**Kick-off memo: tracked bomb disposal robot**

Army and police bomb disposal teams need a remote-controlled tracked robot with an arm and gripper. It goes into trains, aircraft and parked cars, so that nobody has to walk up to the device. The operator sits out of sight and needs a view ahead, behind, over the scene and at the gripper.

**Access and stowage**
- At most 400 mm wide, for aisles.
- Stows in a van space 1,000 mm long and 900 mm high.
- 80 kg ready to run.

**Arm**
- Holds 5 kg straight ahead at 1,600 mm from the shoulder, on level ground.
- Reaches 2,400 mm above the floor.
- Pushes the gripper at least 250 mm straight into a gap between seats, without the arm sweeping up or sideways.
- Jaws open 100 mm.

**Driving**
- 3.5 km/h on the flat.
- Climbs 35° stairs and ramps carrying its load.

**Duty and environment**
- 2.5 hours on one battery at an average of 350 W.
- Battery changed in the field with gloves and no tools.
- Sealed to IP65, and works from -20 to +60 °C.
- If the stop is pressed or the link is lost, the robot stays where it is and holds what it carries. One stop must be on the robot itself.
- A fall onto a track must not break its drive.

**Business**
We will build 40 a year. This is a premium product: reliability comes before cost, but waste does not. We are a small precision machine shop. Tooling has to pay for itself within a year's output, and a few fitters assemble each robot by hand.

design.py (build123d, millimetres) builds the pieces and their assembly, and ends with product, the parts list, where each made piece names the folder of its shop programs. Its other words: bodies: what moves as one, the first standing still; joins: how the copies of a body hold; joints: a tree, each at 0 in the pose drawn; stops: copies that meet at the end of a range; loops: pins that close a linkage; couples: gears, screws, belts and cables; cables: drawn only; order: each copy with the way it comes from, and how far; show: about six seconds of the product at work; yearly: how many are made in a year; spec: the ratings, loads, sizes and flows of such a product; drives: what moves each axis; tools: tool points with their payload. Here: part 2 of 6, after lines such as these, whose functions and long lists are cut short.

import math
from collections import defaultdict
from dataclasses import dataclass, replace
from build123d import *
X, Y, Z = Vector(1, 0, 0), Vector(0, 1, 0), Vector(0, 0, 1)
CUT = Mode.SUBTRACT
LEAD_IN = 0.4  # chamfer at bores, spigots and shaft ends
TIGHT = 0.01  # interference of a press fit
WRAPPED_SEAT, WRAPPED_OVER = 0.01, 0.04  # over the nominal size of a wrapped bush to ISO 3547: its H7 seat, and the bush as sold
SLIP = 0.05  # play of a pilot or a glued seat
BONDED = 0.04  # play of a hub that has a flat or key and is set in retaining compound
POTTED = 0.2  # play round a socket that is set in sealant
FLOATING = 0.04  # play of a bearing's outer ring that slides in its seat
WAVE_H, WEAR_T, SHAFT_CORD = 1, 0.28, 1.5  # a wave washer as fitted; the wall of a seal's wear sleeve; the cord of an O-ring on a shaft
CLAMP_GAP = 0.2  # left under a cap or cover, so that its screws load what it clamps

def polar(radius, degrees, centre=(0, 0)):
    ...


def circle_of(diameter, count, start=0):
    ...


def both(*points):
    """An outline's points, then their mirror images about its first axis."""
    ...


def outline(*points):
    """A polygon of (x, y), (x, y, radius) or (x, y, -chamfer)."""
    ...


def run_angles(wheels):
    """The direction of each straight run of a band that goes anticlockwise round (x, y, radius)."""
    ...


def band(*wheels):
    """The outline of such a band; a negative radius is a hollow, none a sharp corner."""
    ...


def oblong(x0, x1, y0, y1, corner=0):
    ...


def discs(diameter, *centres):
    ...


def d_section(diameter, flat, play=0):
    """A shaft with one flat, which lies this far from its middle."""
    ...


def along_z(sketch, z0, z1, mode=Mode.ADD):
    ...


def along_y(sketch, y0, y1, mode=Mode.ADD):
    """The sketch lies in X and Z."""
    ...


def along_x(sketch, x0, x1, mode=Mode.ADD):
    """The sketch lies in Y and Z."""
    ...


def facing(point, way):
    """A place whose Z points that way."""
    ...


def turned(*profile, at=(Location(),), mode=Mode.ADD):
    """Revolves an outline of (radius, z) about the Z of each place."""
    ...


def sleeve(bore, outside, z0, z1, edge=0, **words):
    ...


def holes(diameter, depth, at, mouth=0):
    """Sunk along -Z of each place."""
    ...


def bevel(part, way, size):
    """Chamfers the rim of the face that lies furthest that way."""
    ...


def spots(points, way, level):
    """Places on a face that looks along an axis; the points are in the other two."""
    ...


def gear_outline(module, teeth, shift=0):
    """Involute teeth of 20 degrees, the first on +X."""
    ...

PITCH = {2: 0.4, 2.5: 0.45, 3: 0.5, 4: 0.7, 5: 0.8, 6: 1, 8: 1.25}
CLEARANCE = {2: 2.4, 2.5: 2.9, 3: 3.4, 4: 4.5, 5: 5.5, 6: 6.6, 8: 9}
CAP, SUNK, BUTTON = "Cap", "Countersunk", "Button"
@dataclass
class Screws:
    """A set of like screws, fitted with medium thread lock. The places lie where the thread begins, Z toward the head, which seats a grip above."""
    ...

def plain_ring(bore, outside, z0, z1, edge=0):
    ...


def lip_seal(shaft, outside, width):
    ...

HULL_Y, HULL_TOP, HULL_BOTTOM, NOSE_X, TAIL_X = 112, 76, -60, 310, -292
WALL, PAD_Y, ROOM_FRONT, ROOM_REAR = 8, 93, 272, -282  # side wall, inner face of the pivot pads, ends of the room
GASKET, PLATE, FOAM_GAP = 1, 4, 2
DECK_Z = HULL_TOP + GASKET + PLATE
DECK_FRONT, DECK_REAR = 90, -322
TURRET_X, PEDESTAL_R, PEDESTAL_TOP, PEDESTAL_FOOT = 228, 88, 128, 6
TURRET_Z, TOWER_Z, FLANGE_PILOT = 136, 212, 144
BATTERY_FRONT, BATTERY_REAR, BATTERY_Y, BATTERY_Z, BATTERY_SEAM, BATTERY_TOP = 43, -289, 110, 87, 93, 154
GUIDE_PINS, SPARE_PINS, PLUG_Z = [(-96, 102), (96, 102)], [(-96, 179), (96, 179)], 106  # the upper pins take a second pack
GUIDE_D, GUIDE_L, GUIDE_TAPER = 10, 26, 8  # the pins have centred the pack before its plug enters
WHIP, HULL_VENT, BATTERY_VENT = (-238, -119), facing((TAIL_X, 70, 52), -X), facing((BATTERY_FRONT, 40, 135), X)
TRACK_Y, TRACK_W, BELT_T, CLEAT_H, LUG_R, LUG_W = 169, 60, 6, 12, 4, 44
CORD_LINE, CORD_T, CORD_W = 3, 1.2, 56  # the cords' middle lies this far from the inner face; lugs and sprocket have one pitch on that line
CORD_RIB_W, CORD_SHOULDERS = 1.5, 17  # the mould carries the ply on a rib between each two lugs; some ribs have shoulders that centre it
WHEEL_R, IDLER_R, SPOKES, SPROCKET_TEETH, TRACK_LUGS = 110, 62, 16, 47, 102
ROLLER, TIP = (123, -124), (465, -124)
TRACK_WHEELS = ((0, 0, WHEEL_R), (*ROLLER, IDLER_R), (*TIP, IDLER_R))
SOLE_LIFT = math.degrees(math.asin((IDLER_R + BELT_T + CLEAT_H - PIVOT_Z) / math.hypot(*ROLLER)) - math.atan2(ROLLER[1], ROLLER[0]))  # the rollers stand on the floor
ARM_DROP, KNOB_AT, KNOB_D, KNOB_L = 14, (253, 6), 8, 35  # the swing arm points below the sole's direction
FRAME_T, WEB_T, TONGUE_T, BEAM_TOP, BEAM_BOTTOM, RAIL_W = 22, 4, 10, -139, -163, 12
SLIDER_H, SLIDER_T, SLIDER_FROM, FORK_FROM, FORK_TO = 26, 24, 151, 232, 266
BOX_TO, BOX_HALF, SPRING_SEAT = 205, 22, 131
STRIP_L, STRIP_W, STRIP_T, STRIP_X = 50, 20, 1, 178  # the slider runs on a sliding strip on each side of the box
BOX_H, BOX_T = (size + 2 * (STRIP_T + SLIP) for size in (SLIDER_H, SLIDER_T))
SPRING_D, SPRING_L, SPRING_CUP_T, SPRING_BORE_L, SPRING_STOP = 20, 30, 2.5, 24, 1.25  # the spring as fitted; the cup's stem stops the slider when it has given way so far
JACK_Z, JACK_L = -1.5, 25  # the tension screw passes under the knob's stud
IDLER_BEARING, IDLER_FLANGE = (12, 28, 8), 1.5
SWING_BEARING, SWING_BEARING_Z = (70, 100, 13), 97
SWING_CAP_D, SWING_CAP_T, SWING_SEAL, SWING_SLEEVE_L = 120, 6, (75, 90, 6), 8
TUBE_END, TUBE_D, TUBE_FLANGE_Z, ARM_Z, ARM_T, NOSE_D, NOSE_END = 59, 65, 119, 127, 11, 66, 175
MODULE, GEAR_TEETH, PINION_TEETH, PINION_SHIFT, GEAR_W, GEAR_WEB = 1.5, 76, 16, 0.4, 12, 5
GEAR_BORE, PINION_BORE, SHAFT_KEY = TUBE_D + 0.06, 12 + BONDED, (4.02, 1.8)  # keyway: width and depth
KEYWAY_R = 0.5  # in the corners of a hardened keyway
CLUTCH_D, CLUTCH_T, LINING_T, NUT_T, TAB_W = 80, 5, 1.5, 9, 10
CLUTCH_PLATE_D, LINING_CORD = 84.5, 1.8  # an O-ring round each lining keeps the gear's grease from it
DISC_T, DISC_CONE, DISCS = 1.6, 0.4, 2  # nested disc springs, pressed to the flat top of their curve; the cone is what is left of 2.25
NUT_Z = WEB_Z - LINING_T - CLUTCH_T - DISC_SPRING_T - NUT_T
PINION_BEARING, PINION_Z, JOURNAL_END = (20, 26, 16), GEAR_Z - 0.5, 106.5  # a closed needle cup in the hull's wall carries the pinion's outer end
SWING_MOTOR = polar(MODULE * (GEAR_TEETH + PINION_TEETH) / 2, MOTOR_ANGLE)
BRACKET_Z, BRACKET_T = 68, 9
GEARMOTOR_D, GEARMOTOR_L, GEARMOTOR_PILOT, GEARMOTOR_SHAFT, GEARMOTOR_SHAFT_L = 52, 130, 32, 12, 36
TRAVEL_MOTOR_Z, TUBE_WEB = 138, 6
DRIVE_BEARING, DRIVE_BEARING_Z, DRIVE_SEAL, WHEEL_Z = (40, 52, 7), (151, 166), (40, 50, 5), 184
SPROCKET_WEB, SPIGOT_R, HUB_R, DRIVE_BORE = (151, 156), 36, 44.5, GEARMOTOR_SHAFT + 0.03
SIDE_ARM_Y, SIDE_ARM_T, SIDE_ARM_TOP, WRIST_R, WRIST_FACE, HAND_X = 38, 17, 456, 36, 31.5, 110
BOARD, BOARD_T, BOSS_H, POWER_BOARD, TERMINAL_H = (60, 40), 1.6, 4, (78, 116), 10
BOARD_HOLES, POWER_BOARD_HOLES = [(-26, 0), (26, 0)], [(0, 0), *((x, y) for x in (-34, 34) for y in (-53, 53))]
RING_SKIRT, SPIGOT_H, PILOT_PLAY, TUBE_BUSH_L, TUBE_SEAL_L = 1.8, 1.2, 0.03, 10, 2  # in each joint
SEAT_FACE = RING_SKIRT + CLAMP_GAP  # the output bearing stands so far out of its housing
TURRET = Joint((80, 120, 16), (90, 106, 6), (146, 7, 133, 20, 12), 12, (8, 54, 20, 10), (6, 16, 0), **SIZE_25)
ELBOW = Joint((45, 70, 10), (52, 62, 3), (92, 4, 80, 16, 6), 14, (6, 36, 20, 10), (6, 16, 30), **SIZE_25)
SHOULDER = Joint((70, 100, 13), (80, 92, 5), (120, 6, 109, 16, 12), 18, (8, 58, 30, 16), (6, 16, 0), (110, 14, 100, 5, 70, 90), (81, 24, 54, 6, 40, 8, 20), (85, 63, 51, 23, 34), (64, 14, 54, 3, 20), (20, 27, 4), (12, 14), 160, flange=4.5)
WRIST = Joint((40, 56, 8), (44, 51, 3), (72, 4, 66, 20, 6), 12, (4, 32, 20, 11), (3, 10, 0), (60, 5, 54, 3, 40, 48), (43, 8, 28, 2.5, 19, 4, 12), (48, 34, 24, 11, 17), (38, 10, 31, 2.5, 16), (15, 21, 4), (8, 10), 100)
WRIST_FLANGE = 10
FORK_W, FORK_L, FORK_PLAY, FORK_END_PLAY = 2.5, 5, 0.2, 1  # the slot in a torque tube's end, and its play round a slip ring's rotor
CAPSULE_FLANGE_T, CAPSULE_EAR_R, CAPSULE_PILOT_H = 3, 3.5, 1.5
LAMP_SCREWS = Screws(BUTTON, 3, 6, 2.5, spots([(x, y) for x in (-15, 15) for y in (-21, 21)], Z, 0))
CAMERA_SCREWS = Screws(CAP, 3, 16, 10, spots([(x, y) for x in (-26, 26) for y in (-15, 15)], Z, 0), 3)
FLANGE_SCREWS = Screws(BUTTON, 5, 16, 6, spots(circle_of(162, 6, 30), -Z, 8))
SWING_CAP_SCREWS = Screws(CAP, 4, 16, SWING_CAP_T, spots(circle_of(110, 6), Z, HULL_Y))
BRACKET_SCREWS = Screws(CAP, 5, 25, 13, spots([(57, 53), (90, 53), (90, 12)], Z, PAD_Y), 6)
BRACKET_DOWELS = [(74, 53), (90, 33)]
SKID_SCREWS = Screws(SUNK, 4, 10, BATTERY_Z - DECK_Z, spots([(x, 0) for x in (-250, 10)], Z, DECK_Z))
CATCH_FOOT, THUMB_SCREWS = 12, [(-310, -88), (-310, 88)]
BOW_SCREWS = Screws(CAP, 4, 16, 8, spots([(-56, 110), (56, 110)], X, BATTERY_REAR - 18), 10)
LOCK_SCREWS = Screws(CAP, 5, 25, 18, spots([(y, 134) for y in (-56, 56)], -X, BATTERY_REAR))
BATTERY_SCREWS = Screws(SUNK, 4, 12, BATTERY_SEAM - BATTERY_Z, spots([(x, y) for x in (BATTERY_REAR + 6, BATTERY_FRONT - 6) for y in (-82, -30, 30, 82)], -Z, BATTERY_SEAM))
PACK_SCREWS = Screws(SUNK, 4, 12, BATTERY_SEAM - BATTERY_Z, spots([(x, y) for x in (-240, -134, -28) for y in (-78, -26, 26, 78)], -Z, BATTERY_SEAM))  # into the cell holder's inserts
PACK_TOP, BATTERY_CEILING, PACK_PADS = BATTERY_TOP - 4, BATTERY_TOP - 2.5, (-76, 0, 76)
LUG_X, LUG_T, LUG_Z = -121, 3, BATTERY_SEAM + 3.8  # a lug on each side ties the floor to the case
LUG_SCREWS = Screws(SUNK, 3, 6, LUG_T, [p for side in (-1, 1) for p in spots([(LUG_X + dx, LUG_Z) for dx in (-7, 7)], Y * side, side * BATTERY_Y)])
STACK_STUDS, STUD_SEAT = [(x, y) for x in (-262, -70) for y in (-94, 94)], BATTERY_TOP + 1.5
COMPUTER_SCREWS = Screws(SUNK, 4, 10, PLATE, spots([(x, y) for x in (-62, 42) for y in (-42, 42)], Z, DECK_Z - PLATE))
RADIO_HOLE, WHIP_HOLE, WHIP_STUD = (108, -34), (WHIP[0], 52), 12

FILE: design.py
def make_battery_case():
    with BuildPart() as case:
        along_z(oblong(BATTERY_REAR, BATTERY_FRONT, -BATTERY_Y, BATTERY_Y, 3), BATTERY_SEAM, BATTERY_TOP)
        bevel(case, Z, 1)
        along_z(oblong(BATTERY_REAR + 12, BATTERY_FRONT - 12, 3 - BATTERY_Y, BATTERY_Y - 3, 10), BATTERY_SEAM, BATTERY_CEILING, CUT)
        for y in (-42, 42):  # skids for a second pack, and its four studs
            along_z(oblong(BATTERY_REAR + 8, BATTERY_FRONT - 8, y - 5, y + 5, 4), BATTERY_TOP, BATTERY_TOP + 1.5)
        along_z(discs(16, *STACK_STUDS), BATTERY_TOP, STUD_SEAT)
        holes(4, STUD_SEAT - BATTERY_CEILING, spots(STACK_STUDS, Z, STUD_SEAT))  # M4
        LUG_SCREWS.tap(3)
        holes(GUIDE_D + 4, 18, spots(GUIDE_PINS, X, BATTERY_FRONT))
        holes(20, 12, spots([(0, PLUG_Z)], X, BATTERY_FRONT))
        holes(16, 12, spots([(0, 138)], -X, BATTERY_REAR))
        BATTERY_SCREWS.tap()
        holes(6, 12, [BATTERY_VENT])  # M6
        LOCK_SCREWS.tap()
    return case.part


def make_battery_floor():
    with BuildPart() as floor:
        along_z(oblong(BATTERY_REAR, BATTERY_FRONT, -BATTERY_Y - LUG_T, BATTERY_Y + LUG_T, 4), BATTERY_Z, BATTERY_SEAM)
        for y in (-78, -26, 26, 78):  # ribs stay between the pockets
            along_z(oblong(BATTERY_REAR + 14, BATTERY_FRONT - 14, y - 24.5, y + 24.5, 10), BATTERY_Z + 2, BATTERY_SEAM, CUT)
        for side in (-1, 1):
            along_z(oblong(LUG_X - 13, LUG_X + 13, *sorted((side * (BATTERY_Y + SLIP), side * (BATTERY_Y + LUG_T)))), BATTERY_SEAM, LUG_Z + 4.2)
        LUG_SCREWS.clear()
        sleeve(0, 14, 0, BATTERY_SEAM - BATTERY_Z - 2, at=PACK_SCREWS.places)
        PACK_SCREWS.clear()
        BATTERY_SCREWS.clear()
    return floor.part


def make_stacking_stud():
    with BuildPart() as stud:
        turned((0, -4), (2, -4, -0.4), (2, 0), (5, 0), (5, 2), (10, 2), (10, 4, -0.6), (0, 4))
    return stud.part


def make_cell_pack():
    with BuildPart() as pack:
        along_z(oblong(BATTERY_REAR + 18, BATTERY_FRONT - 40, -100.9, 100.9, 10), BATTERY_SEAM, PACK_TOP)
        PACK_SCREWS.tap()
    return pack.part


def make_cell_pad():
    with BuildPart() as pad:  # a quarter of it is squeezed away against the case
        along_z(oblong(BATTERY_REAR + 30, BATTERY_FRONT - 53, -10, 10), PACK_TOP, BATTERY_CEILING)
    return pad.part


def make_battery_plug():
    with BuildPart() as plug:
        turned((0, -12), (10 - POTTED / 2, -12, -LEAD_IN), (10 - POTTED / 2, 0), (13, 0), (13, 4), (9, 4), (9, 20, -1), (0, 20))
    return plug.part


def make_battery_socket():
    with BuildPart() as socket:
        turned((0, -16), (12 - POTTED / 2, -16, -LEAD_IN), (12 - POTTED / 2, 0), (14, 0), (14, 24, -1), (9.1, 24, -1), (9.1, 8), (0, 8))
    return socket.part


def make_charge_socket():
    with BuildPart() as socket:
        along_z(oblong(-34, 34, -13, 13, 5), 0, 14)
        bevel(socket, Z, 2)
        sleeve(0, 16 - POTTED, -12, 0)
    return socket.part


def make_battery_skid():
    with BuildPart() as skid:
        along_z(oblong(-280, 40, -9, 9, 4), DECK_Z, BATTERY_Z)
        SKID_SCREWS.clear()
    return skid.part


def make_battery_catch():
    foot, back = DECK_Z + CATCH_FOOT, BATTERY_REAR - LOCK_SCREWS.grip
    with BuildPart() as catch:  # it stays on the pack; two thumb screws hold it to the deck
        along_x(outline((-97, DECK_Z), (97, DECK_Z), (97, foot), (67, foot, 3.2), (67, 145, 6), (44, 145, 6), (44, 99, 6), (-44, 99, 6), (-44, 145, 6), (-67, 145, 6), (-67, foot, 3.2), (-97, foot)), back, BATTERY_REAR)
        for _, y in THUMB_SCREWS:
            along_x(oblong(y - 9, y + 9, DECK_Z, foot), DECK_REAR + 4, back)
        holes(CLEARANCE[5], CATCH_FOOT, spots(THUMB_SCREWS, Z, foot))
        LOCK_SCREWS.clear()
        BOW_SCREWS.clear()
    return catch.part


def make_battery_handle():
    a, b = (p.position for p in BOW_SCREWS.places)
    with BuildPart() as bow:
        with BuildLine() as path:
            FilletPolyline(a, a - 30 * X, b - 30 * X, b, radius=12)
        sweep(Plane(a, z_dir=X) * discs(8), path.line)
        BOW_SCREWS.tap()
    return bow.part


def make_thumb_screw():
    with BuildPart() as screw:  # its knurl is left out
        turned((0, -20), (2.5, -20, -0.5), (2.5, 0), (5, 0), (5, 7.5), (10, 7.5, -0.5), (10, 11.5, -0.5), (0, 11.5))
    return screw.part


def make_clinch_nut():
    with BuildPart() as nut:
        turned((2.5, -0.9), (3.2, -0.9), (3.2, 0), (4.35, 0), (4.35, 2), (2.5, 2))
    return nut.part


def make_whip_antenna():
    with BuildPart() as whip:
        turned((0, -WHIP_STUD), (3, -WHIP_STUD, -0.5), (3, 0), (5, 0), (5, 3), (4.5, 4), (4.5, 82), (3, 92), (1.5, 94), (1.5, 170), (3, 171), (3, 179, -1), (0, 179))
    return whip.part


def lock_nut(size, across, hexagon, height):
    with BuildPart() as nut:
        with BuildSketch():
            RegularPolygon(across / 2, 6, major_radius=False)
        extrude(amount=hexagon)
        turned((0, hexagon), (0.47 * across, hexagon), (0.47 * across, height, -0.7), (0, height))
        holes(size, height, [Pos(Z=height)])
    return nut.part


def make_whip_nut():
    return lock_nut(6, 10, 5.2, 7)


def make_drive_camera():
    with BuildPart() as camera:
        along_z(oblong(-31, 31, -20, 20, 4), 0, 13)
        sleeve(22, 28, 13, 17)
        holes(22, 3, [Pos(Z=13)])
        holes(4, 1, spots([(x, y) for x in (-19, 19) for y in (-9, -3, 3, 9)], Z, 13))
        CAMERA_SCREWS.clear()
    return camera.part


def make_camera_window():
    return plain_ring(0, 22 - SLIP, 0, 2)


def make_lamp():
    with BuildPart() as lamp:
        along_z(oblong(-20, 20, -26, 26, 5), 0, LAMP_SCREWS.grip)
        turned((0, -14), (10, -14, -0.8), (10, 0), (17, 0), (17, 4, -1), (11, 4), (9, 2.5), (4, 2.5), (4, 5, -2), (0, 5))
        LAMP_SCREWS.clear()
    return lamp.part


def make_control_nut():
    with BuildPart() as nut:
        with BuildSketch():
            RegularPolygon(9.5, 6, major_radius=False)
            Circle(8, mode=CUT)
        extrude(amount=-3)
    return nut.part


def panel_control(*head):
    """A control with an M16 x 1 bush; its contacts lie behind the panel."""
    with BuildPart() as control:
        turned((0, -26), (7, -26), (7, -12), (8, -12, -0.6), (8, 0), (10, 0), (10, 5), *head)
    return control.part


def make_stop_button():
    return panel_control((6, 5), (6, 13), (15, 13), (15, 27, 6), (0, 27))


def make_main_switch():
    return panel_control((8, 5), (7, 16, 2), (0, 16))


def make_data_socket():
    return panel_control((7, 5), (7, 13), (5, 13), (5, 4), (0, 4))


def make_computer():
    with BuildPart() as computer:
        along_z(oblong(-70, 50, -50, 50, 4), DECK_Z - PLATE - 30, DECK_Z - PLATE)
        COMPUTER_SCREWS.tap()
    return computer.part


def bare_board(size, points):
    with BuildPart() as board:
        along_z(oblong(-size[0] / 2, size[0] / 2, -size[1] / 2, size[1] / 2), 0, BOARD_T)
        holes(3.2, BOARD_T, spots(points, Z, BOARD_T))
    return board.part


def make_driver_board():
    return bare_board(BOARD, BOARD_HOLES)


def make_power_board():
    return bare_board(POWER_BOARD, POWER_BOARD_HOLES)


# ---------------------------------------------------------------- corner drives
GEARMOTOR_SCREWS = Screws(CAP, 5, 12, 4, spots(circle_of(40, 4, 45), Z, 0), 5)
TRAVEL_SCREWS = replace(GEARMOTOR_SCREWS, grip=TUBE_WEB, sink=0).moved(Pos(Z=TRAVEL_MOTOR_Z))
READER_SCREWS = Screws(CAP, 3, 12, BRACKET_Z - TUBE_END - 2, spots([(-8, 47), (8, 47)], -Z, BRACKET_Z), 2)
NUT_LOCK = facing((0, 32, NUT_T / 2), Y)  # its tip bears on the tube's thread
ARM_SCREWS = Screws(CAP, 6, 18, ARM_T, spots(circle_of(80, 6, 30), Z, ARM_Z))
ARM_DOWEL = (41, 0)
NOSE_CAP_SCREWS = Screws(SUNK, 3, 12, 7, spots(circle_of(59, 4, 45), Z, NOSE_END))
WHEEL_SCREWS = Screws(CAP, 5, 16, 6, spots(circle_of(28, 6), Z, WHEEL_Z))
SPROCKET_SCREWS = Screws(CAP, 4, 45, 39, spots(circle_of(80, 8, 180 / SPOKES), Z, SPROCKET_WEB[1]))


def keyway(z0, z1, depth=SHAFT_KEY[1], width=SHAFT_KEY[0], mode=CUT, corner=0):
    """For the 4 x 4 key to DIN 6885 in a gearmotor's shaft."""
    along_z(oblong(0, GEARMOTOR_SHAFT / 2 + depth, -width / 2, width / 2, corner), z0, z1, mode)


def make_swing_tube():
    seat, web, relief = SWING_BEARING_Z + SWING_BEARING[2], TRAVEL_MOTOR_Z + TUBE_WEB, NUT_Z + NUT_T + 1
    journal, bore = (SWING_BEARING[0] + TIGHT) / 2, (DRIVE_BEARING[1] + FLOATING) / 2
    ledge = DRIVE_BEARING_Z[0] - WAVE_H  # a wave washer on it presses both wheel bearings against the nose cap
    with BuildPart() as tube:
        turned((26.5, TUBE_END, -LEAD_IN), (30, TUBE_END, -LEAD_IN), (30, NUT_Z - 1), (32, NUT_Z - 1, -1), (32, relief), (31, relief), (31, relief + 3), (TUBE_D / 2, relief + 3, -LEAD_IN),
               (TUBE_D / 2, SWING_BEARING_Z + 0.5), (journal, SWING_BEARING_Z + 0.5, -LEAD_IN), (journal, seat), (SWING_SEAL[0] / 2, seat, -LEAD_IN), (SWING_SEAL[0] / 2, TUBE_FLANGE_Z),
               (46, TUBE_FLANGE_Z, -LEAD_IN), (46, ARM_Z, -LEAD_IN), (NOSE_D / 2 - SLIP / 2, ARM_Z), (NOSE_D / 2 - SLIP / 2, NOSE_END, -LEAD_IN), (bore, NOSE_END, -LEAD_IN), (bore, ledge),
               (24.5, ledge), (24.5, web), (GEARMOTOR_PILOT / 2 + SLIP / 2, web), (GEARMOTOR_PILOT / 2 + SLIP / 2, TRAVEL_MOTOR_Z, -LEAD_IN), (26.5, TRAVEL_MOTOR_Z))
        for side in (-1, 1):  # grooves for the clutch plates' tabs
            along_x(outline(*((y, z, 4) for y, z in ((-TAB_W / 2, 40), (TAB_W / 2, 40), (TAB_W / 2, SWING_BEARING_Z + 4), (-TAB_W / 2, SWING_BEARING_Z + 4)))), *sorted((30 * side, 40 * side)), CUT)
        ARM_SCREWS.tap(ARM_Z - TUBE_FLANGE_Z)
        holes(5 - TIGHT, ARM_Z - TUBE_FLANGE_Z, spots([ARM_DOWEL], Z, ARM_Z))
        TRAVEL_SCREWS.clear()
        NOSE_CAP_SCREWS.tap()
    return tube.part


def make_swing_bearing_cap():
    low, top, spigot = SWING_BEARING_Z + SWING_BEARING[2], HULL_Y + SWING_CAP_T, (SWING_BEARING[1] - SLIP) / 2
    with BuildPart() as cap:
        turned((43.5, low), (spigot, low, -LEAD_IN), (spigot, HULL_Y + CLAMP_GAP), (SWING_CAP_D / 2, HULL_Y + CLAMP_GAP), (SWING_CAP_D / 2, top, -0.6), (SWING_SEAL[1] / 2, top, -LEAD_IN), (SWING_SEAL[1] / 2, HULL_Y), (43.5, HULL_Y))
        SWING_CAP_SCREWS.clear()
    return cap.part


def make_clutch_plate():
    with BuildPart() as plate:
        sleeve(TUBE_D + 0.3, CLUTCH_PLATE_D, 0, CLUTCH_T)
        for side in (-1, 1):
            along_z(oblong(*sorted((30.2 * side, 35 * side)), 0.15 - TAB_W / 2, TAB_W / 2 - 0.15), 0, CLUTCH_T)
    return plate.part


def make_friction_ring():
    return plain_ring(TUBE_D + 0.4, CLUTCH_D, 0, LINING_T)


def make_swing_gear():
    with BuildPart() as gear:
        along_z(gear_outline(MODULE, GEAR_TEETH, -PINION_SHIFT), 0, GEAR_W)
        turned((0, 0), (49.5, 0), (49, 0.5), (49, GEAR_W - GEAR_WEB, -0.8), (0, GEAR_W - GEAR_WEB), mode=CUT)
        holes(GEAR_BORE, GEAR_W, [Pos(Z=GEAR_W)], 0.5)
        holes(5.2, GEAR_W, spots(circle_of(91, 20, 180 / 20), Z, GEAR_W))  # to lighten it; they lie outside the O-rings
    return gear.part


def make_disc_spring():
    with BuildPart() as spring:  # a spring maker's special size, drawn as fitted
        under = [(32.75, 0), (34, 0), (38.75, DISC_CONE), (CLUTCH_D / 2, DISC_CONE)]
        turned(*under, *((r, z + DISC_T) for r, z in reversed(under)))
    return spring.part


def make_clutch_nut():
    with BuildPart() as nut:
        sleeve(64, 77, 0, NUT_T, LEAD_IN)
        holes(4.2, 4, [facing((*polar(38.5, a), NUT_T / 2), polar(1, a)) for a in range(0, 360, 60)])  # for a pin spanner
        holes(4, 7, [NUT_LOCK * Pos(Z=6.5)])  # M4
    return nut.part


def make_nut_lock():
    with BuildPart() as screw:
        turned((0, 0), (0.95, 0), (0.95, 0.9), (2, 0.9, -0.3), (2, 6, -0.3), (0, 6))
        with BuildSketch(Plane.XY.offset(6)):
            RegularPolygon(1, 6, major_radius=False)
        extrude(amount=-2.5, mode=CUT)
    return screw.part


def make_swing_encoder_ring():
    return plain_ring(60 + SLIP, 78, TUBE_END, NUT_Z - 1, 0.3)


def make_swing_encoder_reader():
    with BuildPart() as reader:
        along_z(oblong(-13, 13, 39.4, 53, 1), TUBE_END, BRACKET_Z)
        READER_SCREWS.clear()
    return reader.part


def make_motor_bracket():
    top = BRACKET_Z + BRACKET_T
    with BuildPart() as bracket:
        along_z(outline((43, 3.5, 3), (97, 3.5, 4), (97, 59, 4), (-15, 59, 4), (-15, 42, 2), (17, 42, 6), (37, 24, 20)), BRACKET_Z, top)
        along_z(outline((83, 3.5, 3), (97, 3.5, 4), (97, 59, 4), (50, 59, 3), (50, 48, 3), (83, 48, 6)), top, PAD_Y)
        holes(GEARMOTOR_PILOT + SLIP, BRACKET_T, [Pos(*SWING_MOTOR, top)], LEAD_IN)
        GEARMOTOR_SCREWS.moved(Pos(*SWING_MOTOR, BRACKET_Z)).clear()
        holes(5.02, 10, spots(BRACKET_DOWELS, Z, PAD_Y), LEAD_IN)
        BRACKET_SCREWS.tap()
        READER_SCREWS.tap(BRACKET_T)
    return bracket.part


def gearmotor():
    """Gearhead, motor, brake and encoder behind the face z = 0."""
    r, length = GEARMOTOR_D / 2, GEARMOTOR_L
    with BuildPart() as case:
        turned((0, -length), (r - 3, -length, -1), (r - 3, 22 - length), (r, 22 - length, -0.5), (r, -78, -0.5), (r - 1, -78), (r - 1, -76), (r, -76, -0.5), (r, 0, -0.5),
               (GEARMOTOR_PILOT / 2, 0), (GEARMOTOR_PILOT / 2, 3, -LEAD_IN), (6.1, 3), (6.1, -10), (0, -10))
        GEARMOTOR_SCREWS.tap()
    return case.part


def gearmotor_shaft():
    length = GEARMOTOR_SHAFT_L
    with BuildPart() as shaft:
        turned((0, -10), (6.05, -10), (6.05, 3), (8, 3), (8, 10), (GEARMOTOR_SHAFT / 2, 10), (GEARMOTOR_SHAFT / 2, length, -0.5), (0, length))
        keyway(11, length - 1, 1.5, 4, Mode.ADD, 0.3)
    return shaft.part


def make_swing_gearmotor():
    return gearmotor()


def make_swing_gearmotor_shaft():
    return gearmotor_shaft()


def make_travel_gearmotor():
    return gearmotor()


def make_travel_gearmotor_shaft():
    return gearmotor_shaft()


def make_swing_pinion(journal=PINION_BEARING[0]):
    length = JOURNAL_END - PINION_Z
    with BuildPart() as pinion:
        along_z(gear_outline(MODULE, PINION_TEETH, PINION_SHIFT), 0, GEAR_W + 1)
        turned((0, GEAR_W + 1), (journal / 2 + 0.5, GEAR_W + 1), (journal / 2, GEAR_W + 1.5), (journal / 2, length, -0.6), (0, length))
        holes(PINION_BORE, length, [Rot(X=180)], 0.5)
        keyway(0, length, corner=KEYWAY_R)
    return pinion.part


def make_pinion_bearing():
    bore, outside, width = PINION_BEARING
    with BuildPart() as cup:  # its needles are drawn in one with it
        turned((bore / 2 + 0.015, 0, -0.5), (outside / 2, 0, -0.6), (outside / 2, width, -0.6), (0, width), (0, width - 1), (bore / 2 + 0.015, width - 1))
    return cup.part


def make_drive_shaft():
    r, (inner, outer), bore = DRIVE_BEARING[0] / 2 + TIGHT / 2, DRIVE_BEARING_Z, DRIVE_BORE / 2
    with BuildPart() as shaft:
        turned((bore, inner, -LEAD_IN), (r, inner, -LEAD_IN), (r, inner + DRIVE_BEARING[2]), (22, inner + DRIVE_BEARING[2]), (22, outer), (r, outer), (r, WHEEL_Z, -0.6),
               (10 - SLIP / 2, WHEEL_Z), (10 - SLIP / 2, WHEEL_Z + 3, -LEAD_IN), (bore, WHEEL_Z + 3))
        keyway(inner, WHEEL_Z + 3)
        holes(7, 16, spots(circle_of(28, 6, 30), -Z, inner))  # to lighten it
        WHEEL_SCREWS.tap()
    return shaft.part


def make_nose_cap():
    low, top, spigot = DRIVE_BEARING_Z[1] + DRIVE_BEARING[2], NOSE_END + NOSE_CAP_SCREWS.grip, (DRIVE_BEARING[1] - SLIP) / 2
    with BuildPart() as cap:
        turned((23.5, low), (spigot, low, -LEAD_IN), (spigot, NOSE_END), (33.5, NOSE_END), (33.5, top), (DRIVE_SEAL[1] / 2, top, -LEAD_IN), (DRIVE_SEAL[1] / 2, top - DRIVE_SEAL[2]), (23.5, top - DRIVE_SEAL[2]))
        NOSE_CAP_SCREWS.clear()
    return cap.part


# ---------------------------------------------------------------- track units
BOX_SCREWS = Screws(CAP, 4, 12, 4, spots([(x, y) for x in (158, 177, 196) for y in (-18, 18)], Z, TRACK_Y + BOX_T / 2))
UPPER_RUN = run_angles(TRACK_WHEELS)[2] - 180

UPPER_RAIL_AT = Rot(Y=-UPPER_RUN) * Pos(235, 0, WHEEL_R - LUG_R - 20)  # on the post
LOWER_RAIL_AT = Pos((ROLLER[0] + TIP[0]) / 2, 0, BEAM_BOTTOM) * Rot(X=180)
UPPER_RAIL_SCREWS = Screws(CAP, 4, 20, 12, spots([(-13, 0), (13, 0)], Z, 0), 8)
LOWER_RAIL_SCREWS = Screws(CAP, 4, 16, 11, spots([(-120, 0), (0, 0), (120, 0)], Z, 0), 8)
IDLER_FACE = FRAME_T / 2 + IDLER_FLANGE
AXLE_SCREWS = Screws(BUTTON, 5, 12, 3, [Pos(Z=24)])
SLIDER_AT = Rot(Y=ARM_DROP)  # in the track's frame
JACK_AT = facing((SPRING_SEAT, 0, JACK_Z), X)


def make_drive_wheel():
    face, rim = TRACK_Y + TRACK_W / 2, TRACK_Y + LUG_W / 2 + 0.5
    with BuildPart() as wheel:
        turned((10, WHEEL_Z, -LEAD_IN), (SPIGOT_R, WHEEL_Z), (SPIGOT_R, WHEEL_Z - 2, -LEAD_IN), (HUB_R, WHEEL_Z - 2), (HUB_R, rim), (WHEEL_R, rim, -0.6), (WHEEL_R, face, -0.6), (100, face), (98, face - 2), (HUB_R, face - 2),
               (HUB_R, face - 4), (27, face - 4, -LEAD_IN), (27, WHEEL_Z + 6), (10, WHEEL_Z + 6))
        half = 180 / SPOKES
        window = outline(*both((*polar(97, half - 1.5), 3.2), (*polar(HUB_R + 2, half - 3.1), 3.2)))
        for k in range(SPOKES):
            along_z(Rot(Z=(k + 0.5) * 2 * half) * window, rim, face, CUT)
        WHEEL_SCREWS.clear()
        SPROCKET_SCREWS.clear()
    return wheel.part


def make_hub_cap():
    face = TRACK_Y + TRACK_W / 2
    with BuildPart() as cap:
        turned((0, face), (0, face - 2), (25, face - 2), (25, face - 8), (27.045, face - 8, -LEAD_IN), (27.045, face - 4), (30.5, face - 4), (30.5, face, -1.5))
        for side in (-1, 1):  # notches to pry it off
            along_z(oblong(*sorted((27.5 * side, 40 * side)), -5, 5, 3.2), face - 4, face - 3, CUT)
    return cap.part


def make_wheel_spacer():
    r, low, bore = SPIGOT_R - SLIP / 2, SPROCKET_WEB[1], SPIGOT_R - 2
    with BuildPart() as spacer:
        turned((bore, low - 2), (r, low - 2, -LEAD_IN), (r, low), (HUB_R, low), (HUB_R, WHEEL_Z - 2), (r, WHEEL_Z - 2), (r, WHEEL_Z - 0.3, -LEAD_IN), (bore, WHEEL_Z - 0.3))
        SPROCKET_SCREWS.clear()
    return spacer.part


def make_sprocket():
    edge, (low, high) = TRACK_Y - LUG_W / 2 - 0.5, SPROCKET_WEB
    with BuildPart() as sprocket:
        turned((SPIGOT_R, low), (101, low), (101, edge - 4), (WHEEL_R, edge - 4, -0.6), (WHEEL_R, edge + 5), (WHEEL_R - 5.5, edge + 5), (WHEEL_R - 5.5, edge + 8), (WHEEL_R, edge + 8), (WHEEL_R, edge + 12.5),
               (101, edge + 12.5), (101, high), (SPIGOT_R, high, -LEAD_IN))
        along_z(discs(2 * LUG_R + 1.4, *circle_of(2 * WHEEL_R, SPROCKET_TEETH)), edge, edge + 13, CUT)
        along_z(discs(46, *circle_of(146, 8, 180 / SPOKES + 22.5)), low, high, CUT)
        SPROCKET_SCREWS.tap(high - low)
    return sprocket.part


def make_swing_arm():
    top, floor = TRACK_Y + BOX_T / 2, TRACK_Y - BOX_T / 2
    with BuildPart() as arm:
        along_z(band((0, 0, 48), (112, -BOX_HALF - 40, -40), (BOX_TO - 2, 2 - BOX_HALF, 2), (BOX_TO - 2, BOX_HALF - 2, 2), (112, BOX_HALF + 40, -40)), ARM_Z, top)
        along_y(outline((-50, ARM_Z + ARM_T), (115, ARM_Z + ARM_T), (115, top - 14), (129, top), (-50, top)), -50, 50, CUT)  # room for the sprocket
        along_y(outline((132, ARM_Z), (BOX_TO, ARM_Z), (BOX_TO, floor - 5), (156, floor - 5)), -50, 50, CUT)
        along_z(oblong(SPRING_SEAT, BOX_TO + 10, -BOX_H / 2, BOX_H / 2) + discs(6.4, *both((SPRING_SEAT + 3.2, BOX_H / 2))), floor, top, CUT)
        along_z(oblong(SPRING_SEAT + 5, 151, -8, 8, 5.2), ARM_Z, floor, CUT)
        holes(NOSE_D, ARM_T, [Pos(Z=ARM_Z + ARM_T)], LEAD_IN)
        holes(5 + PILOT_PLAY, ARM_T, spots([ARM_DOWEL], -Z, ARM_Z), 0.3)
        ARM_SCREWS.clear()
        BOX_SCREWS.tap()
    return arm.part


def make_box_cover():
    low = TRACK_Y + BOX_T / 2
    with BuildPart() as cover:  # it leaves the slider free, so that the spring follows the track through heat, cold and wear
        along_z(oblong(151, BOX_TO - 1, -BOX_HALF - 1.5, BOX_HALF + 1.5, 3), low, low + BOX_SCREWS.grip)
        BOX_SCREWS.clear()
    return cover.part


def make_sliding_strip():
    with BuildPart() as strip:
        along_z(oblong(-STRIP_L / 2, STRIP_L / 2, -STRIP_W / 2, STRIP_W / 2), 0, STRIP_T)
    return strip.part


def make_tension_spring():
    length, coils = SPRING_L, 6
    step = length / (coils - 0.25)
    with BuildPart() as spring:
        turned((5.5, length), (5.5, 0), *[p for k in range(coils) for p in ((SPRING_D / 2, k * step), (SPRING_D / 2, (k + 0.75) * step), (7, (k + 0.75) * step), (7, (k + 1) * step))][:-2])
    return spring.part


def make_spring_cup():
    top = SPRING_L + SPRING_CUP_T
    with BuildPart() as cup:
        turned((0, SPRING_STOP), (5, SPRING_STOP, -0.6), (5, SPRING_L), (SPRING_D / 2, SPRING_L, -0.3), (SPRING_D / 2, top + 1, -0.3), (4.1, top + 1), (4.1, top), (0, top))
    return cup.part


def make_tension_screw():
    with BuildPart() as screw:
        turned((0, -JACK_L), (4, -JACK_L, -0.6), (4, 0), (0, 0))
        with BuildSketch():
            RegularPolygon(2, 6, major_radius=False)
        extrude(amount=-5, mode=CUT)
    return screw.part


def make_slider():
    half, rear = SLIDER_T / 2, facing((SLIDER_FROM, 0, JACK_Z), -X)
    with BuildPart() as slider:
        along_y(outline(*both((FORK_TO, SLIDER_H / 2, 6), (SLIDER_FROM, SLIDER_H / 2))), -half, half)
        for way in (Y, -Y):
            bevel(slider, way, 1)
        along_z(oblong(FORK_FROM, FORK_TO + 10, -TONGUE_T / 2 - SLIP, TONGUE_T / 2 + SLIP, 3.2), -SLIDER_H, SLIDER_H, CUT)
        holes(KNOB_D + 0.1, SLIDER_T, spots([KNOB_AT], Y, half))
        holes(SPRING_D + 0.25, SPRING_BORE_L, [rear])  # it reaches back over the spring, for a long guide
        holes(8, SPRING_BORE_L + JACK_L + 2, [rear])  # M8
        holes(8 - PITCH[8], FORK_FROM + 4 - SLIDER_FROM, [rear])
    return slider.part


def make_frame_knob():
    with BuildPart() as knob:
        turned((0, -KNOB_L), (KNOB_D / 2, -KNOB_L, -0.8), (KNOB_D / 2, 0), (8, 0), (8, 3), (14, 4), (14, 11, 3), (4, 11), (4, 9), (0, 9))
    return knob.part


def make_knob_nut():
    return lock_nut(KNOB_D, 13, 6.8, 9.2)  # it draws the slider's cheeks onto the frame


def make_track_frame():
    on_post = lambda x, z: ((UPPER_RAIL_AT * Pos(x, 0, z)).position.X, (UPPER_RAIL_AT * Pos(x, 0, z)).position.Z)
    on_arm = lambda x, z: polar(z, 90 - ARM_DROP, polar(x, -ARM_DROP))
    (a, axle), (b, _), half = ROLLER, TIP, FRAME_T / 2
    with BuildPart() as frame:
        along_y(outline((a - 22, axle + 22, 21), (a - 22, BEAM_BOTTOM, 21), (b + 22, BEAM_BOTTOM, 21), (b + 22, axle + 22, 21), (b - 22, axle + 22, 21), (b - 22, BEAM_TOP, 10), (320, BEAM_TOP, 8),
                        (272, -78, 8), (272, -46, 5), (262, -46, 5.2), (*on_post(13, -10), 5.2), (*on_post(20, -6), 2), on_post(20, 0), on_post(-20, 0), (*on_post(-20, -6), 2), (*on_post(-11, -10), 5.2),
                        on_arm(FORK_FROM + 3.5, 14), (*on_arm(FORK_FROM + 3.5, -16), 5.2), (222, -84, 5), (232, BEAM_TOP, 10), (a + 22, BEAM_TOP, 10), (a + 22, axle + 22, 21)), -half, half)
        bosses = [((LOWER_RAIL_AT * p).position.X + dx, z, 3.2) for p in LOWER_RAIL_SCREWS.places for dx, z in ((-5, -160), (-5, -152), (5, -152), (5, -160))]
        pocket = outline((a + 14, -160, 3.2), *bosses, (b - 14, -160, 3.2), (b - 14, -143, 3.2), (317, -143, 8), (268, -81, 3.2), (227, -86, 3.2), (237, -143, 12), (a + 14, -143, 3.2))
        seat = Rot(Z=-ARM_DROP) * oblong(FORK_FROM - 10, FORK_TO + 0.3, -SLIDER_H / 2 - SLIP, SLIDER_H / 2 + SLIP, 5.5)
        for side in (-1, 1):
            along_y(pocket, *sorted((side * WEB_T / 2, side * half)), CUT)
            along_y(seat, *sorted((side * TONGUE_T / 2, side * half)), CUT)
        holes(IDLER_BEARING[1] - TIGHT, FRAME_T, spots([ROLLER, TIP], Y, half), LEAD_IN)
        holes(KNOB_D + 0.1, FRAME_T, spots([on_arm(*KNOB_AT)], Y, half))
        key_way = [SLIDER_AT * facing((FORK_TO + 24, 0, JACK_Z), X)]  # a key reaches the tension screw through the frame
        holes(4.8, FORK_TO + 24 - FORK_FROM, key_way)
        turned((0, 0), (6, 0), (6, -17), (0, -17 - 6 * math.tan(math.radians(31))), at=key_way, mode=CUT)
        UPPER_RAIL_SCREWS.moved(UPPER_RAIL_AT).tap()
        LOWER_RAIL_SCREWS.moved(LOWER_RAIL_AT).tap()
    return frame.part


def guide_rail(start, end, height, screws):
    with BuildPart() as rail:
        along_y(outline((start, 0, 2), (end, 0, 2), (end, height - 5, 2), (end - 16, height, 10), (start + 16, height, 10), (start, height - 5, 2)), -RAIL_W / 2, RAIL_W / 2)
        screws.clear()
    return rail.part


def make_upper_rail():
    return guide_rail(-150, 200, 19.8, UPPER_RAIL_SCREWS)


def make_lower_rail():
    return guide_rail(-164, 164, 18.8, LOWER_RAIL_SCREWS)


def make_idler_disc():
    face, rim = TRACK_W / 2, LUG_W / 2 + 0.5
    with BuildPart() as disc:
        turned((6, IDLER_FACE, -LEAD_IN), (8.5, IDLER_FACE), (8.5, 20), (13, 20), (13, face - 5), (IDLER_R - 4, face - 5), (IDLER_R - 4, rim), (IDLER_R, rim, -0.6), (IDLER_R, face, -0.6), (IDLER_R - 3, face), (IDLER_R - 4.5, face - 1.5),
               (10, face - 1.5), (8.5, face - 3), (2.75, face - 3), (2.75, 24.3), (6, 24.3))
        holes(28, 4, spots(circle_of(76, 6), Z, face - 1.5), 0.6)
    return disc.part


def make_idler_axle():
    with BuildPart() as axle:
        sleeve(0, IDLER_BEARING[0] - 0.02, -24, 24, LEAD_IN)
        sleeve(0, 15, IDLER_BEARING[2] - IDLER_FACE, IDLER_FACE - IDLER_BEARING[2])  # the discs clamp the inner rings against this collar
        AXLE_SCREWS.tap()
        AXLE_SCREWS.moved(Rot(X=180)).tap()
    return axle.part


def make_idler_bearing_outer():
    with BuildPart() as ring:
        turned((9.8, 0), (14, 0, -0.3), (14, 6.5), (15.25, 6.5), (15.25, 7.9), (9.8, 7.9))
    return ring.part


def make_idler_bearing_inner():
    return plain_ring(IDLER_BEARING[0], 19, 0, IDLER_BEARING[2], 0.3)


def track_line(height):
    return [(x, z, r + height) for x, z, r in TRACK_WHEELS]


def track_stations(count):
    """Places on the track's inner face that are evenly spaced along its cords, Y outward; the first lies where the roller meets the floor."""
    runs, legs, wheels = run_angles(TRACK_WHEELS), [], track_line(CORD_LINE)
    for k in (1, 2, 0):
        (x, y, r), (u, v, s) = wheels[k], wheels[(k + 1) % 3]
        legs.append((r * math.radians((runs[k] - runs[k - 1]) % 360), lambda d, x=x, y=y, r=r, a=runs[k - 1]: (polar(r, a - 90 + math.degrees(d / r), (x, y)), a + math.degrees(d / r))))
        legs.append((math.dist(polar(r, runs[k] - 90, (x, y)), polar(s, runs[k] - 90, (u, v))), lambda d, p=polar(r, runs[k] - 90, (x, y)), a=runs[k]: (polar(d, a, p), a)))
    length, stations = sum(leg[0] for leg in legs), []
    for k in range(count):
        d = (wheels[1][2] * math.radians(-SOLE_LIFT - runs[0]) + k * length / count) % length
        for leg, where in legs:
            if 0 <= d < leg:
                stations.append(Location(where(d)[0], where(d)[1] + 180) * Pos(Y=-CORD_LINE))
            d -= leg
    return stations


def cord_ply():
    return band(*track_line(CORD_LINE + CORD_T / 2)) - band(*track_line(CORD_LINE - CORD_T / 2))


def make_track_cords():
    with BuildPart() as ply:  # stretched over the mould's ribs
        along_y(cord_ply(), -CORD_W / 2, CORD_W / 2)
    return ply.part


def make_track():
    top = BELT_T + CLEAT_H
    cleat = outline((-9, BELT_T - 2), (9, BELT_T - 2), (9, BELT_T + 1), (5.5, top, 1.5), (-5.5, top, 1.5), (-9, BELT_T + 1))
    with BuildPart() as track:  # endless, and cured round its cords
        along_y(band(*track_line(BELT_T)), -TRACK_W / 2, TRACK_W / 2)
        along_y(band(*TRACK_WHEELS), -TRACK_W / 2, TRACK_W / 2, CUT)
        along_y(Sketch([place * cleat.face() for place in track_stations(TRACK_LUGS // 2)]), 1 - TRACK_W / 2, TRACK_W / 2 - 1)
        along_y(discs(2 * LUG_R, *(tuple(p.position)[:2] for p in track_stations(TRACK_LUGS))), -LUG_W / 2, LUG_W / 2)
        along_y(cord_ply(), -CORD_W / 2, CORD_W / 2, CUT)
        ribs = track_stations(2 * TRACK_LUGS)[1::2]
        grooves = lambda places, depth: Sketch([place * oblong(-CORD_RIB_W / 2, CORD_RIB_W / 2, -1, depth).face() for place in places])
        along_y(grooves(ribs, CORD_LINE - CORD_T / 2 + 0.1), -TRACK_W / 2, TRACK_W / 2, CUT)
        for side in (-1, 1):
            along_y(grooves(ribs[::TRACK_LUGS // CORD_SHOULDERS], CORD_LINE + CORD_T / 2 - 0.1), *sorted((side * CORD_W / 2, side * TRACK_W / 2)), CUT)
    return track.part


# ---------------------------------------------------------------- arm joints: one build in three sizes
def gear_seat(j, at, pilot):
    """Cuts the output bearing's seat, the cup's room and the circular spline's seat, with their tapped holes. Without a pilot round its rim, the spline is centred by its spigot."""
    (_, outside, width), cup, rim = j.bearing, j.cup[0] / 2 + 1.25, j.ring[0] / 2 + 0.2
    ledge, seat = max(j.seal[1] / 2, cup), (j.spline[0] + SLIP if pilot else j.spline[5] + PILOT_PLAY) / 2
    floor, mouth = j.spline_z - (0 if pilot else SPIGOT_H + 0.1), j.spline_z + pilot
    turned((0, 0), (rim, 0), (rim, SEAT_FACE), (outside / 2 + LEAD_IN, SEAT_FACE), (outside / 2, SEAT_FACE + LEAD_IN), (outside / 2, width), (ledge, width), *([(ledge, width + 3), (cup, width + 3)] if ledge > cup else []),
           (cup, floor), (seat, floor), (seat, mouth - LEAD_IN), (seat + LEAD_IN, mouth), (0, mouth), at=[at], mode=CUT)
    j.long_screws.moved(at).tap()


def link_boss(j, at, length):
    """The boss by which a link clamps the bearing's inner ring to the hub; it carries the wear sleeve on which the seal runs."""
    r = (j.pilot + 3 * (j is not WRIST) - SLIP) / 2
    turned((0, -length), (j.seal[0] / 2, -length), (j.seal[0] / 2, 0, -LEAD_IN), (r, 0), (r, 1.8, -LEAD_IN), (0, 1.8), at=[at])


def link_holes(j, at):
    sleeve(0, j.tube[0] + 0.2, -j.link[3], 2, at=[at], mode=CUT)
    j.link_screws.moved(at).clear()
    holes(j.dowel[0] + PILOT_PLAY, j.link[3], [at * Pos(*j.dowel_at)], 0.3)


def output_hub(j):
    (bore, _, width), recess = j.bearing, (j.pilot + 3 * (j is not WRIST)) / 2
    back, cup, boss = width + j.flange, j.cup[0] / 2 + 2, (j.link[1] + j.link[0]) / 2 + 2
    rear = [(j.seal[0] / 2, back), (cup, back), (cup, j.hub)] if back > j.hub else [(j.seal[0] / 2, back), (boss, back), (boss, j.hub)]
    with BuildPart() as hub:
        turned(((j.tube[1] + BONDED) / 2, 2), (recess, 2), (recess, CLAMP_GAP, -LEAD_IN), ((bore + TIGHT) / 2, CLAMP_GAP, -LEAD_IN), ((bore + TIGHT) / 2, width), (j.seal[0] / 2, width), *rear,
               (j.pilot / 2 - SLIP / 2, j.hub), (j.pilot / 2 - SLIP / 2, j.hub + 2, -0.3), ((j.tube[1] + BONDED) / 2, j.hub + 2, -0.3))
        j.link_screws.tap(j.hub - CLAMP_GAP)
        holes(j.dowel[0] - TIGHT, j.hub, spots([j.dowel_at], -Z, 0))
        j.cup_screws.tap(j.hub)
    return hub.part


def clamp_ring(j):
    """Its skirt centres it on the bearing, and stops short of the housing."""
    (outside, thick, *_), lip, bore = j.ring, j.seal[1] / 2, (j.bearing[1] + SLIP) / 2
    with BuildPart() as ring:
        turned((lip - 1, 0), (bore, 0), (bore, RING_SKIRT, -0.3), (outside / 2, RING_SKIRT, -0.3), (outside / 2, -thick, -0.5 if thick < 7 else -2), (lip, -thick, -0.3), (lip, j.seal[2] - thick), (lip - 1, j.seal[2] - thick))
        replace(j.ring_screws, grip=thick + RING_SKIRT, places=spots([tuple(p.position)[:2] for p in j.ring_screws.places], -Z, RING_SKIRT)).clear()
    return ring.part


def circular_spline(j):
    with BuildPart() as ring:
        sleeve(j.cup[0] + 0.2, j.spline[0], j.spline_z, j.housing_z, 0.3)
        sleeve(j.cup[0] + 1.4, j.spline[5], j.spline_z - SPIGOT_H * (j is WRIST), j.housing_z + SPIGOT_H, 0.2)
        j.long_screws.clear()
    return ring.part


def flexspline(j):
    r, boss, top, wall = j.cup[0] / 2, j.cup[2] / 2, j.hub + j.cup[3], 0.6
    with BuildPart() as cup:  # its fine teeth are drawn smooth
        turned((j.pilot / 2, j.hub), (boss, j.hub), (boss, j.hub + 0.8), (r, j.hub + 0.8, -1.2), (r, j.housing_z), (r - wall, j.housing_z), (r - wall, j.hub + 0.8 + wall, -0.8),
               (boss, j.hub + 0.8 + wall), (boss, top), (j.pilot / 2, top))
        j.cup_screws.clear()
    return cup.part


def wave_generator(j):
    r, low, high = j.cup[0] / 2 - 0.75, j.spline_z + 0.2, j.housing_z
    with BuildPart() as plug:
        turned((0, low), (r, low), (r, high), (0.92 * r, high), (0.92 * r, high - 1), (0.8 * r, high - 1), (0.8 * r, high), (0, high))
        along_z(d_section(*j.flat, BONDED), low, high, CUT)
    return plug.part


def motor_housing(j):
    r, bore, seat, z = j.spline[0] / 2, (j.motor[0] + SLIP) / 2, (j.shaft[1] + BONDED) / 2, j.housing_z
    pilot, floor = (j.spline[5] + PILOT_PLAY) / 2, z + SPIGOT_H + 0.1
    with BuildPart() as housing:
        turned((seat - 1, floor), (pilot, floor), (pilot, z, -0.3), (r, z, -0.6), (r, j.shield_z, -LEAD_IN), (bore, j.shield_z, -LEAD_IN), (bore, j.stack_z), (bore - 1, j.stack_z),
               (bore - 1, z + 6), (seat, z + 6, -0.3), (seat, z + 2), (seat - 1, z + 2))
        j.long_screws.clear()
    return housing.part


def end_shield(j):
    r, seat, z = j.spline[0] / 2, (j.shaft[1] + FLOATING) / 2, j.shield_z
    with BuildPart() as shield:
        turned((seat, j.rear_z, -0.3), (seat + 2, j.rear_z), (seat + 2, z - 1), (j.motor[0] / 2, z - 1, -0.3), (j.motor[0] / 2, z), (r, z), (r, j.brake_z, -LEAD_IN), (seat - 1.5, j.brake_z), (seat - 1.5, z + 3), (seat, z + 3))
        j.long_screws.clear()
        j.brake_screws.tap(5)
        holes(4.2 if j is WRIST else 5.8, 5, spots([j.lead_hole], Z, j.brake_z))  # for the motor's leads
    return shield.part


def rotor_shaft(j):
    r, bore, seat, (front, rear) = (j.shaft[0] + TIGHT) / 2, j.tube[1] / 2 + 0.5, (j.motor[2] - SLIP) / 2, (j.housing_z + 6, j.rear_z)
    end, bush, floor = j.brake_z + 6, (j.tube[1] + 2 + WRAPPED_SEAT) / 2, j.brake_z + 6 - TUBE_BUSH_L - TUBE_SEAL_L
    with BuildPart() as shaft:
        turned((bore, j.spline_z + 0.2), (r, j.spline_z + 0.2, -0.3), (r, front), (r + 1, front), (r + 1, j.stack_z - 1.5), (seat + 1, j.stack_z - 1.5), (seat + 1, j.stack_z), (seat, j.stack_z),
               (seat, j.stack_z + j.motor[3], -LEAD_IN), (r + 1, j.stack_z + j.motor[3]), (r + 1, rear), (r, rear), (r, end, -0.3), (bush, end, -0.2), (bush, floor), (bore, floor))
        for low, high in ((j.spline_z, j.housing_z + 0.5), (j.brake_z, j.brake_z + 7)):  # flats for the wave generator and the brake's hub
            along_z(oblong(j.flat[1], r + 1, -r, r), low, high, CUT)
    return shaft.part


def stator(j):
    r, gap, (a, b), (c, d) = j.motor[0] / 2, j.motor[1] / 2 + 0.3, (j.stack_z, j.stack_z + j.motor[3]), (j.windings_z, j.windings_z + j.motor[4])
    with BuildPart() as stack:
        turned((gap, a), (gap + 1, a), (gap + 1, c, -0.8), (r - 1.6, c, -0.8), (r - 1.6, a), (r, a), (r, b), (r - 1.6, b), (r - 1.6, d, -0.8), (gap + 1, d, -0.8), (gap + 1, b), (gap, b))
    return stack.part


def rotor(j):
    return plain_ring(j.motor[2], j.motor[1] - 0.6, j.stack_z, j.stack_z + j.motor[3])


def brake_body(j):
    r, hub, z = j.brake[0] / 2, j.shaft[0] / 2 + 2, j.brake_z
    with BuildPart() as body:
        turned((hub, z), (r, z, -0.3), (r, j.encoder_z, -0.3), (hub, j.encoder_z), (hub, z + 3.5), (j.brake[2] / 2 - 2.2, z + 3.5), (j.brake[2] / 2 - 2.2, z + 1.3), (hub, z + 1.3))
        j.brake_screws.clear()
    return body.part


def brake_disc(j):
    hub, z, r = j.shaft[0] / 2 + 1.6, j.brake_z, j.brake[2] / 2 - 2.6
    with BuildPart() as disc:
        turned((0, z + 0.5), (hub, z + 0.5), (hub, z + 1.4), (r, z + 1.4), (r, z + 3.4), (hub, z + 3.4), (hub, z + 6), (0, z + 6))
        along_z(d_section(*j.flat, BONDED), z, z + 6, CUT)
    return disc.part


def encoder_reader(j):
    with BuildPart() as reader:
        sleeve(j.tube[1] + 11, j.brake[0], j.encoder_z, j.end)
        j.brake_screws.clear()
    return reader.part


def encoder_ring(j):
    return plain_ring(j.tube[1] + BONDED, j.tube[1] + 10, j.encoder_z + 0.5, j.end)


def cable_tube(j):
    return plain_ring(j.tube[0], j.journal, 2, j.end)


def tube_bush(j):
    """Carries the cable tube's encoder end in the rotor shaft; the seal before it keeps the reducer's grease from the brake."""
    return plain_ring(j.tube[1] + SLIP, j.tube[1] + 2 + WRAPPED_OVER, 0, TUBE_BUSH_L, 0.2)


def tube_seal(j):
    return lip_seal(j.journal, j.tube[1] + 2, TUBE_SEAL_L)


def make_turret_hub():
    return output_hub(TURRET)


def make_turret_clamp_ring():
    return clamp_ring(TURRET)


def make_turret_cable_tube():
    return cable_tube(TURRET)


def make_shoulder_hub():
    return output_hub(SHOULDER)


def make_shoulder_clamp_ring():
    return clamp_ring(SHOULDER)


def make_shoulder_cable_tube():
    return cable_tube(SHOULDER)


def make_elbow_hub():
    return output_hub(ELBOW)


def make_elbow_clamp_ring():
    return clamp_ring(ELBOW)


def make_elbow_cable_tube():
    return cable_tube(ELBOW)


def make_wrist_hub():
    return output_hub(WRIST)


def make_wrist_clamp_ring():
    return clamp_ring(WRIST)


def make_wrist_cable_tube():
    return cable_tube(WRIST)


def make_size_32_motor_housing():
    return motor_housing(SHOULDER)


def make_size_32_end_shield():
    return end_shield(SHOULDER)


def make_size_32_rotor_shaft():
    return rotor_shaft(SHOULDER)


def make_size_25_motor_housing():
    return motor_housing(ELBOW)


def make_size_25_end_shield():
    return end_shield(ELBOW)


def make_size_25_rotor_shaft():
    return rotor_shaft(ELBOW)


def make_size_17_motor_housing():
    return motor_housing(WRIST)


def make_size_17_end_shield():
    return end_shield(WRIST)


def make_size_17_rotor_shaft():
    return rotor_shaft(WRIST)


def make_turret_flange():
    with BuildPart() as flange:
        turned((0, SEAT_FACE), (PEDESTAL_R, SEAT_FACE, -1), (PEDESTAL_R, 8), (FLANGE_PILOT / 2, 8), (FLANGE_PILOT / 2, 18, -0.6), (64, 18), (64, 22, -0.6), (46, 22), (46, TURRET.spline_z + 4), (0, TURRET.spline_z + 4))
        gear_seat(TURRET, Location(), 4)
        TURRET.ring_screws.tap()
        FLANGE_SCREWS.clear()
    return flange.part


MODULE_SCREWS = WRIST.ring_screws  # through clamp ring and gear housing, into the link


def make_wrist_gear_housing():
    with BuildPart() as housing:
        turned((0, 0), (WRIST_R, 0, -0.3), (WRIST_R, WRIST_FLANGE, -0.3), (WRIST.spline[0] / 2, WRIST_FLANGE), (WRIST.spline[0] / 2, WRIST.spline_z, -LEAD_IN), (0, WRIST.spline_z))
        gear_seat(WRIST, Location(), 0)
        MODULE_SCREWS.clear()
    return housing.part


def module_bore(at):
    holes(WRIST.spline[0] + SLIP, WRIST.brake_z + 4.5 - WRIST_FLANGE, [at * Pos(Z=WRIST_FLANGE) * Rot(X=180)], LEAD_IN)
    MODULE_SCREWS.moved(at).tap()


def slip_ring(s):
    diameter, length = s.case
    with BuildPart() as case:
        sleeve(0, diameter, -length, 0, 0.5)
        if s.flange:
            for ear in s.screws().places:
                along_z(band((0, 0, CAPSULE_EAR_R), (ear.position.X, ear.position.Y, CAPSULE_EAR_R)), -CAPSULE_FLANGE_T, 0)
            sleeve(0, s.flange[0], -1, CAPSULE_PILOT_H, LEAD_IN)
            s.screws().clear()
        sleeve(0, s.tube[0] - FORK_PLAY + 2 * SLIP, -length / 2, CAPSULE_PILOT_H, mode=CUT)
    return case.part


def slip_ring_rotor(s):
    (bore, outside), lug, end = s.tube, (FORK_W - FORK_PLAY) / 2, s.fork + FORK_L - FORK_END_PLAY
    with BuildPart() as shaft:
        along_x(outline((-lug, s.fork), (lug, s.fork), (lug, end, -0.6), (-lug, end, -0.6)), -outside / 2, outside / 2)
        sleeve(0, outside, s.fork, end, mode=Mode.INTERSECT)
        sleeve(0, bore - FORK_PLAY, 0.1 - s.case[1] / 2, end + 2, 0.5)  # its nose centres the tube
    return shaft.part


def torque_tube(s, end):
    with BuildPart() as tube:
        sleeve(*s.tube, s.fork, end)
        along_z(oblong(-s.tube[1], s.tube[1], -FORK_W / 2, FORK_W / 2), s.fork, s.fork + FORK_L, CUT)
    return tube.part
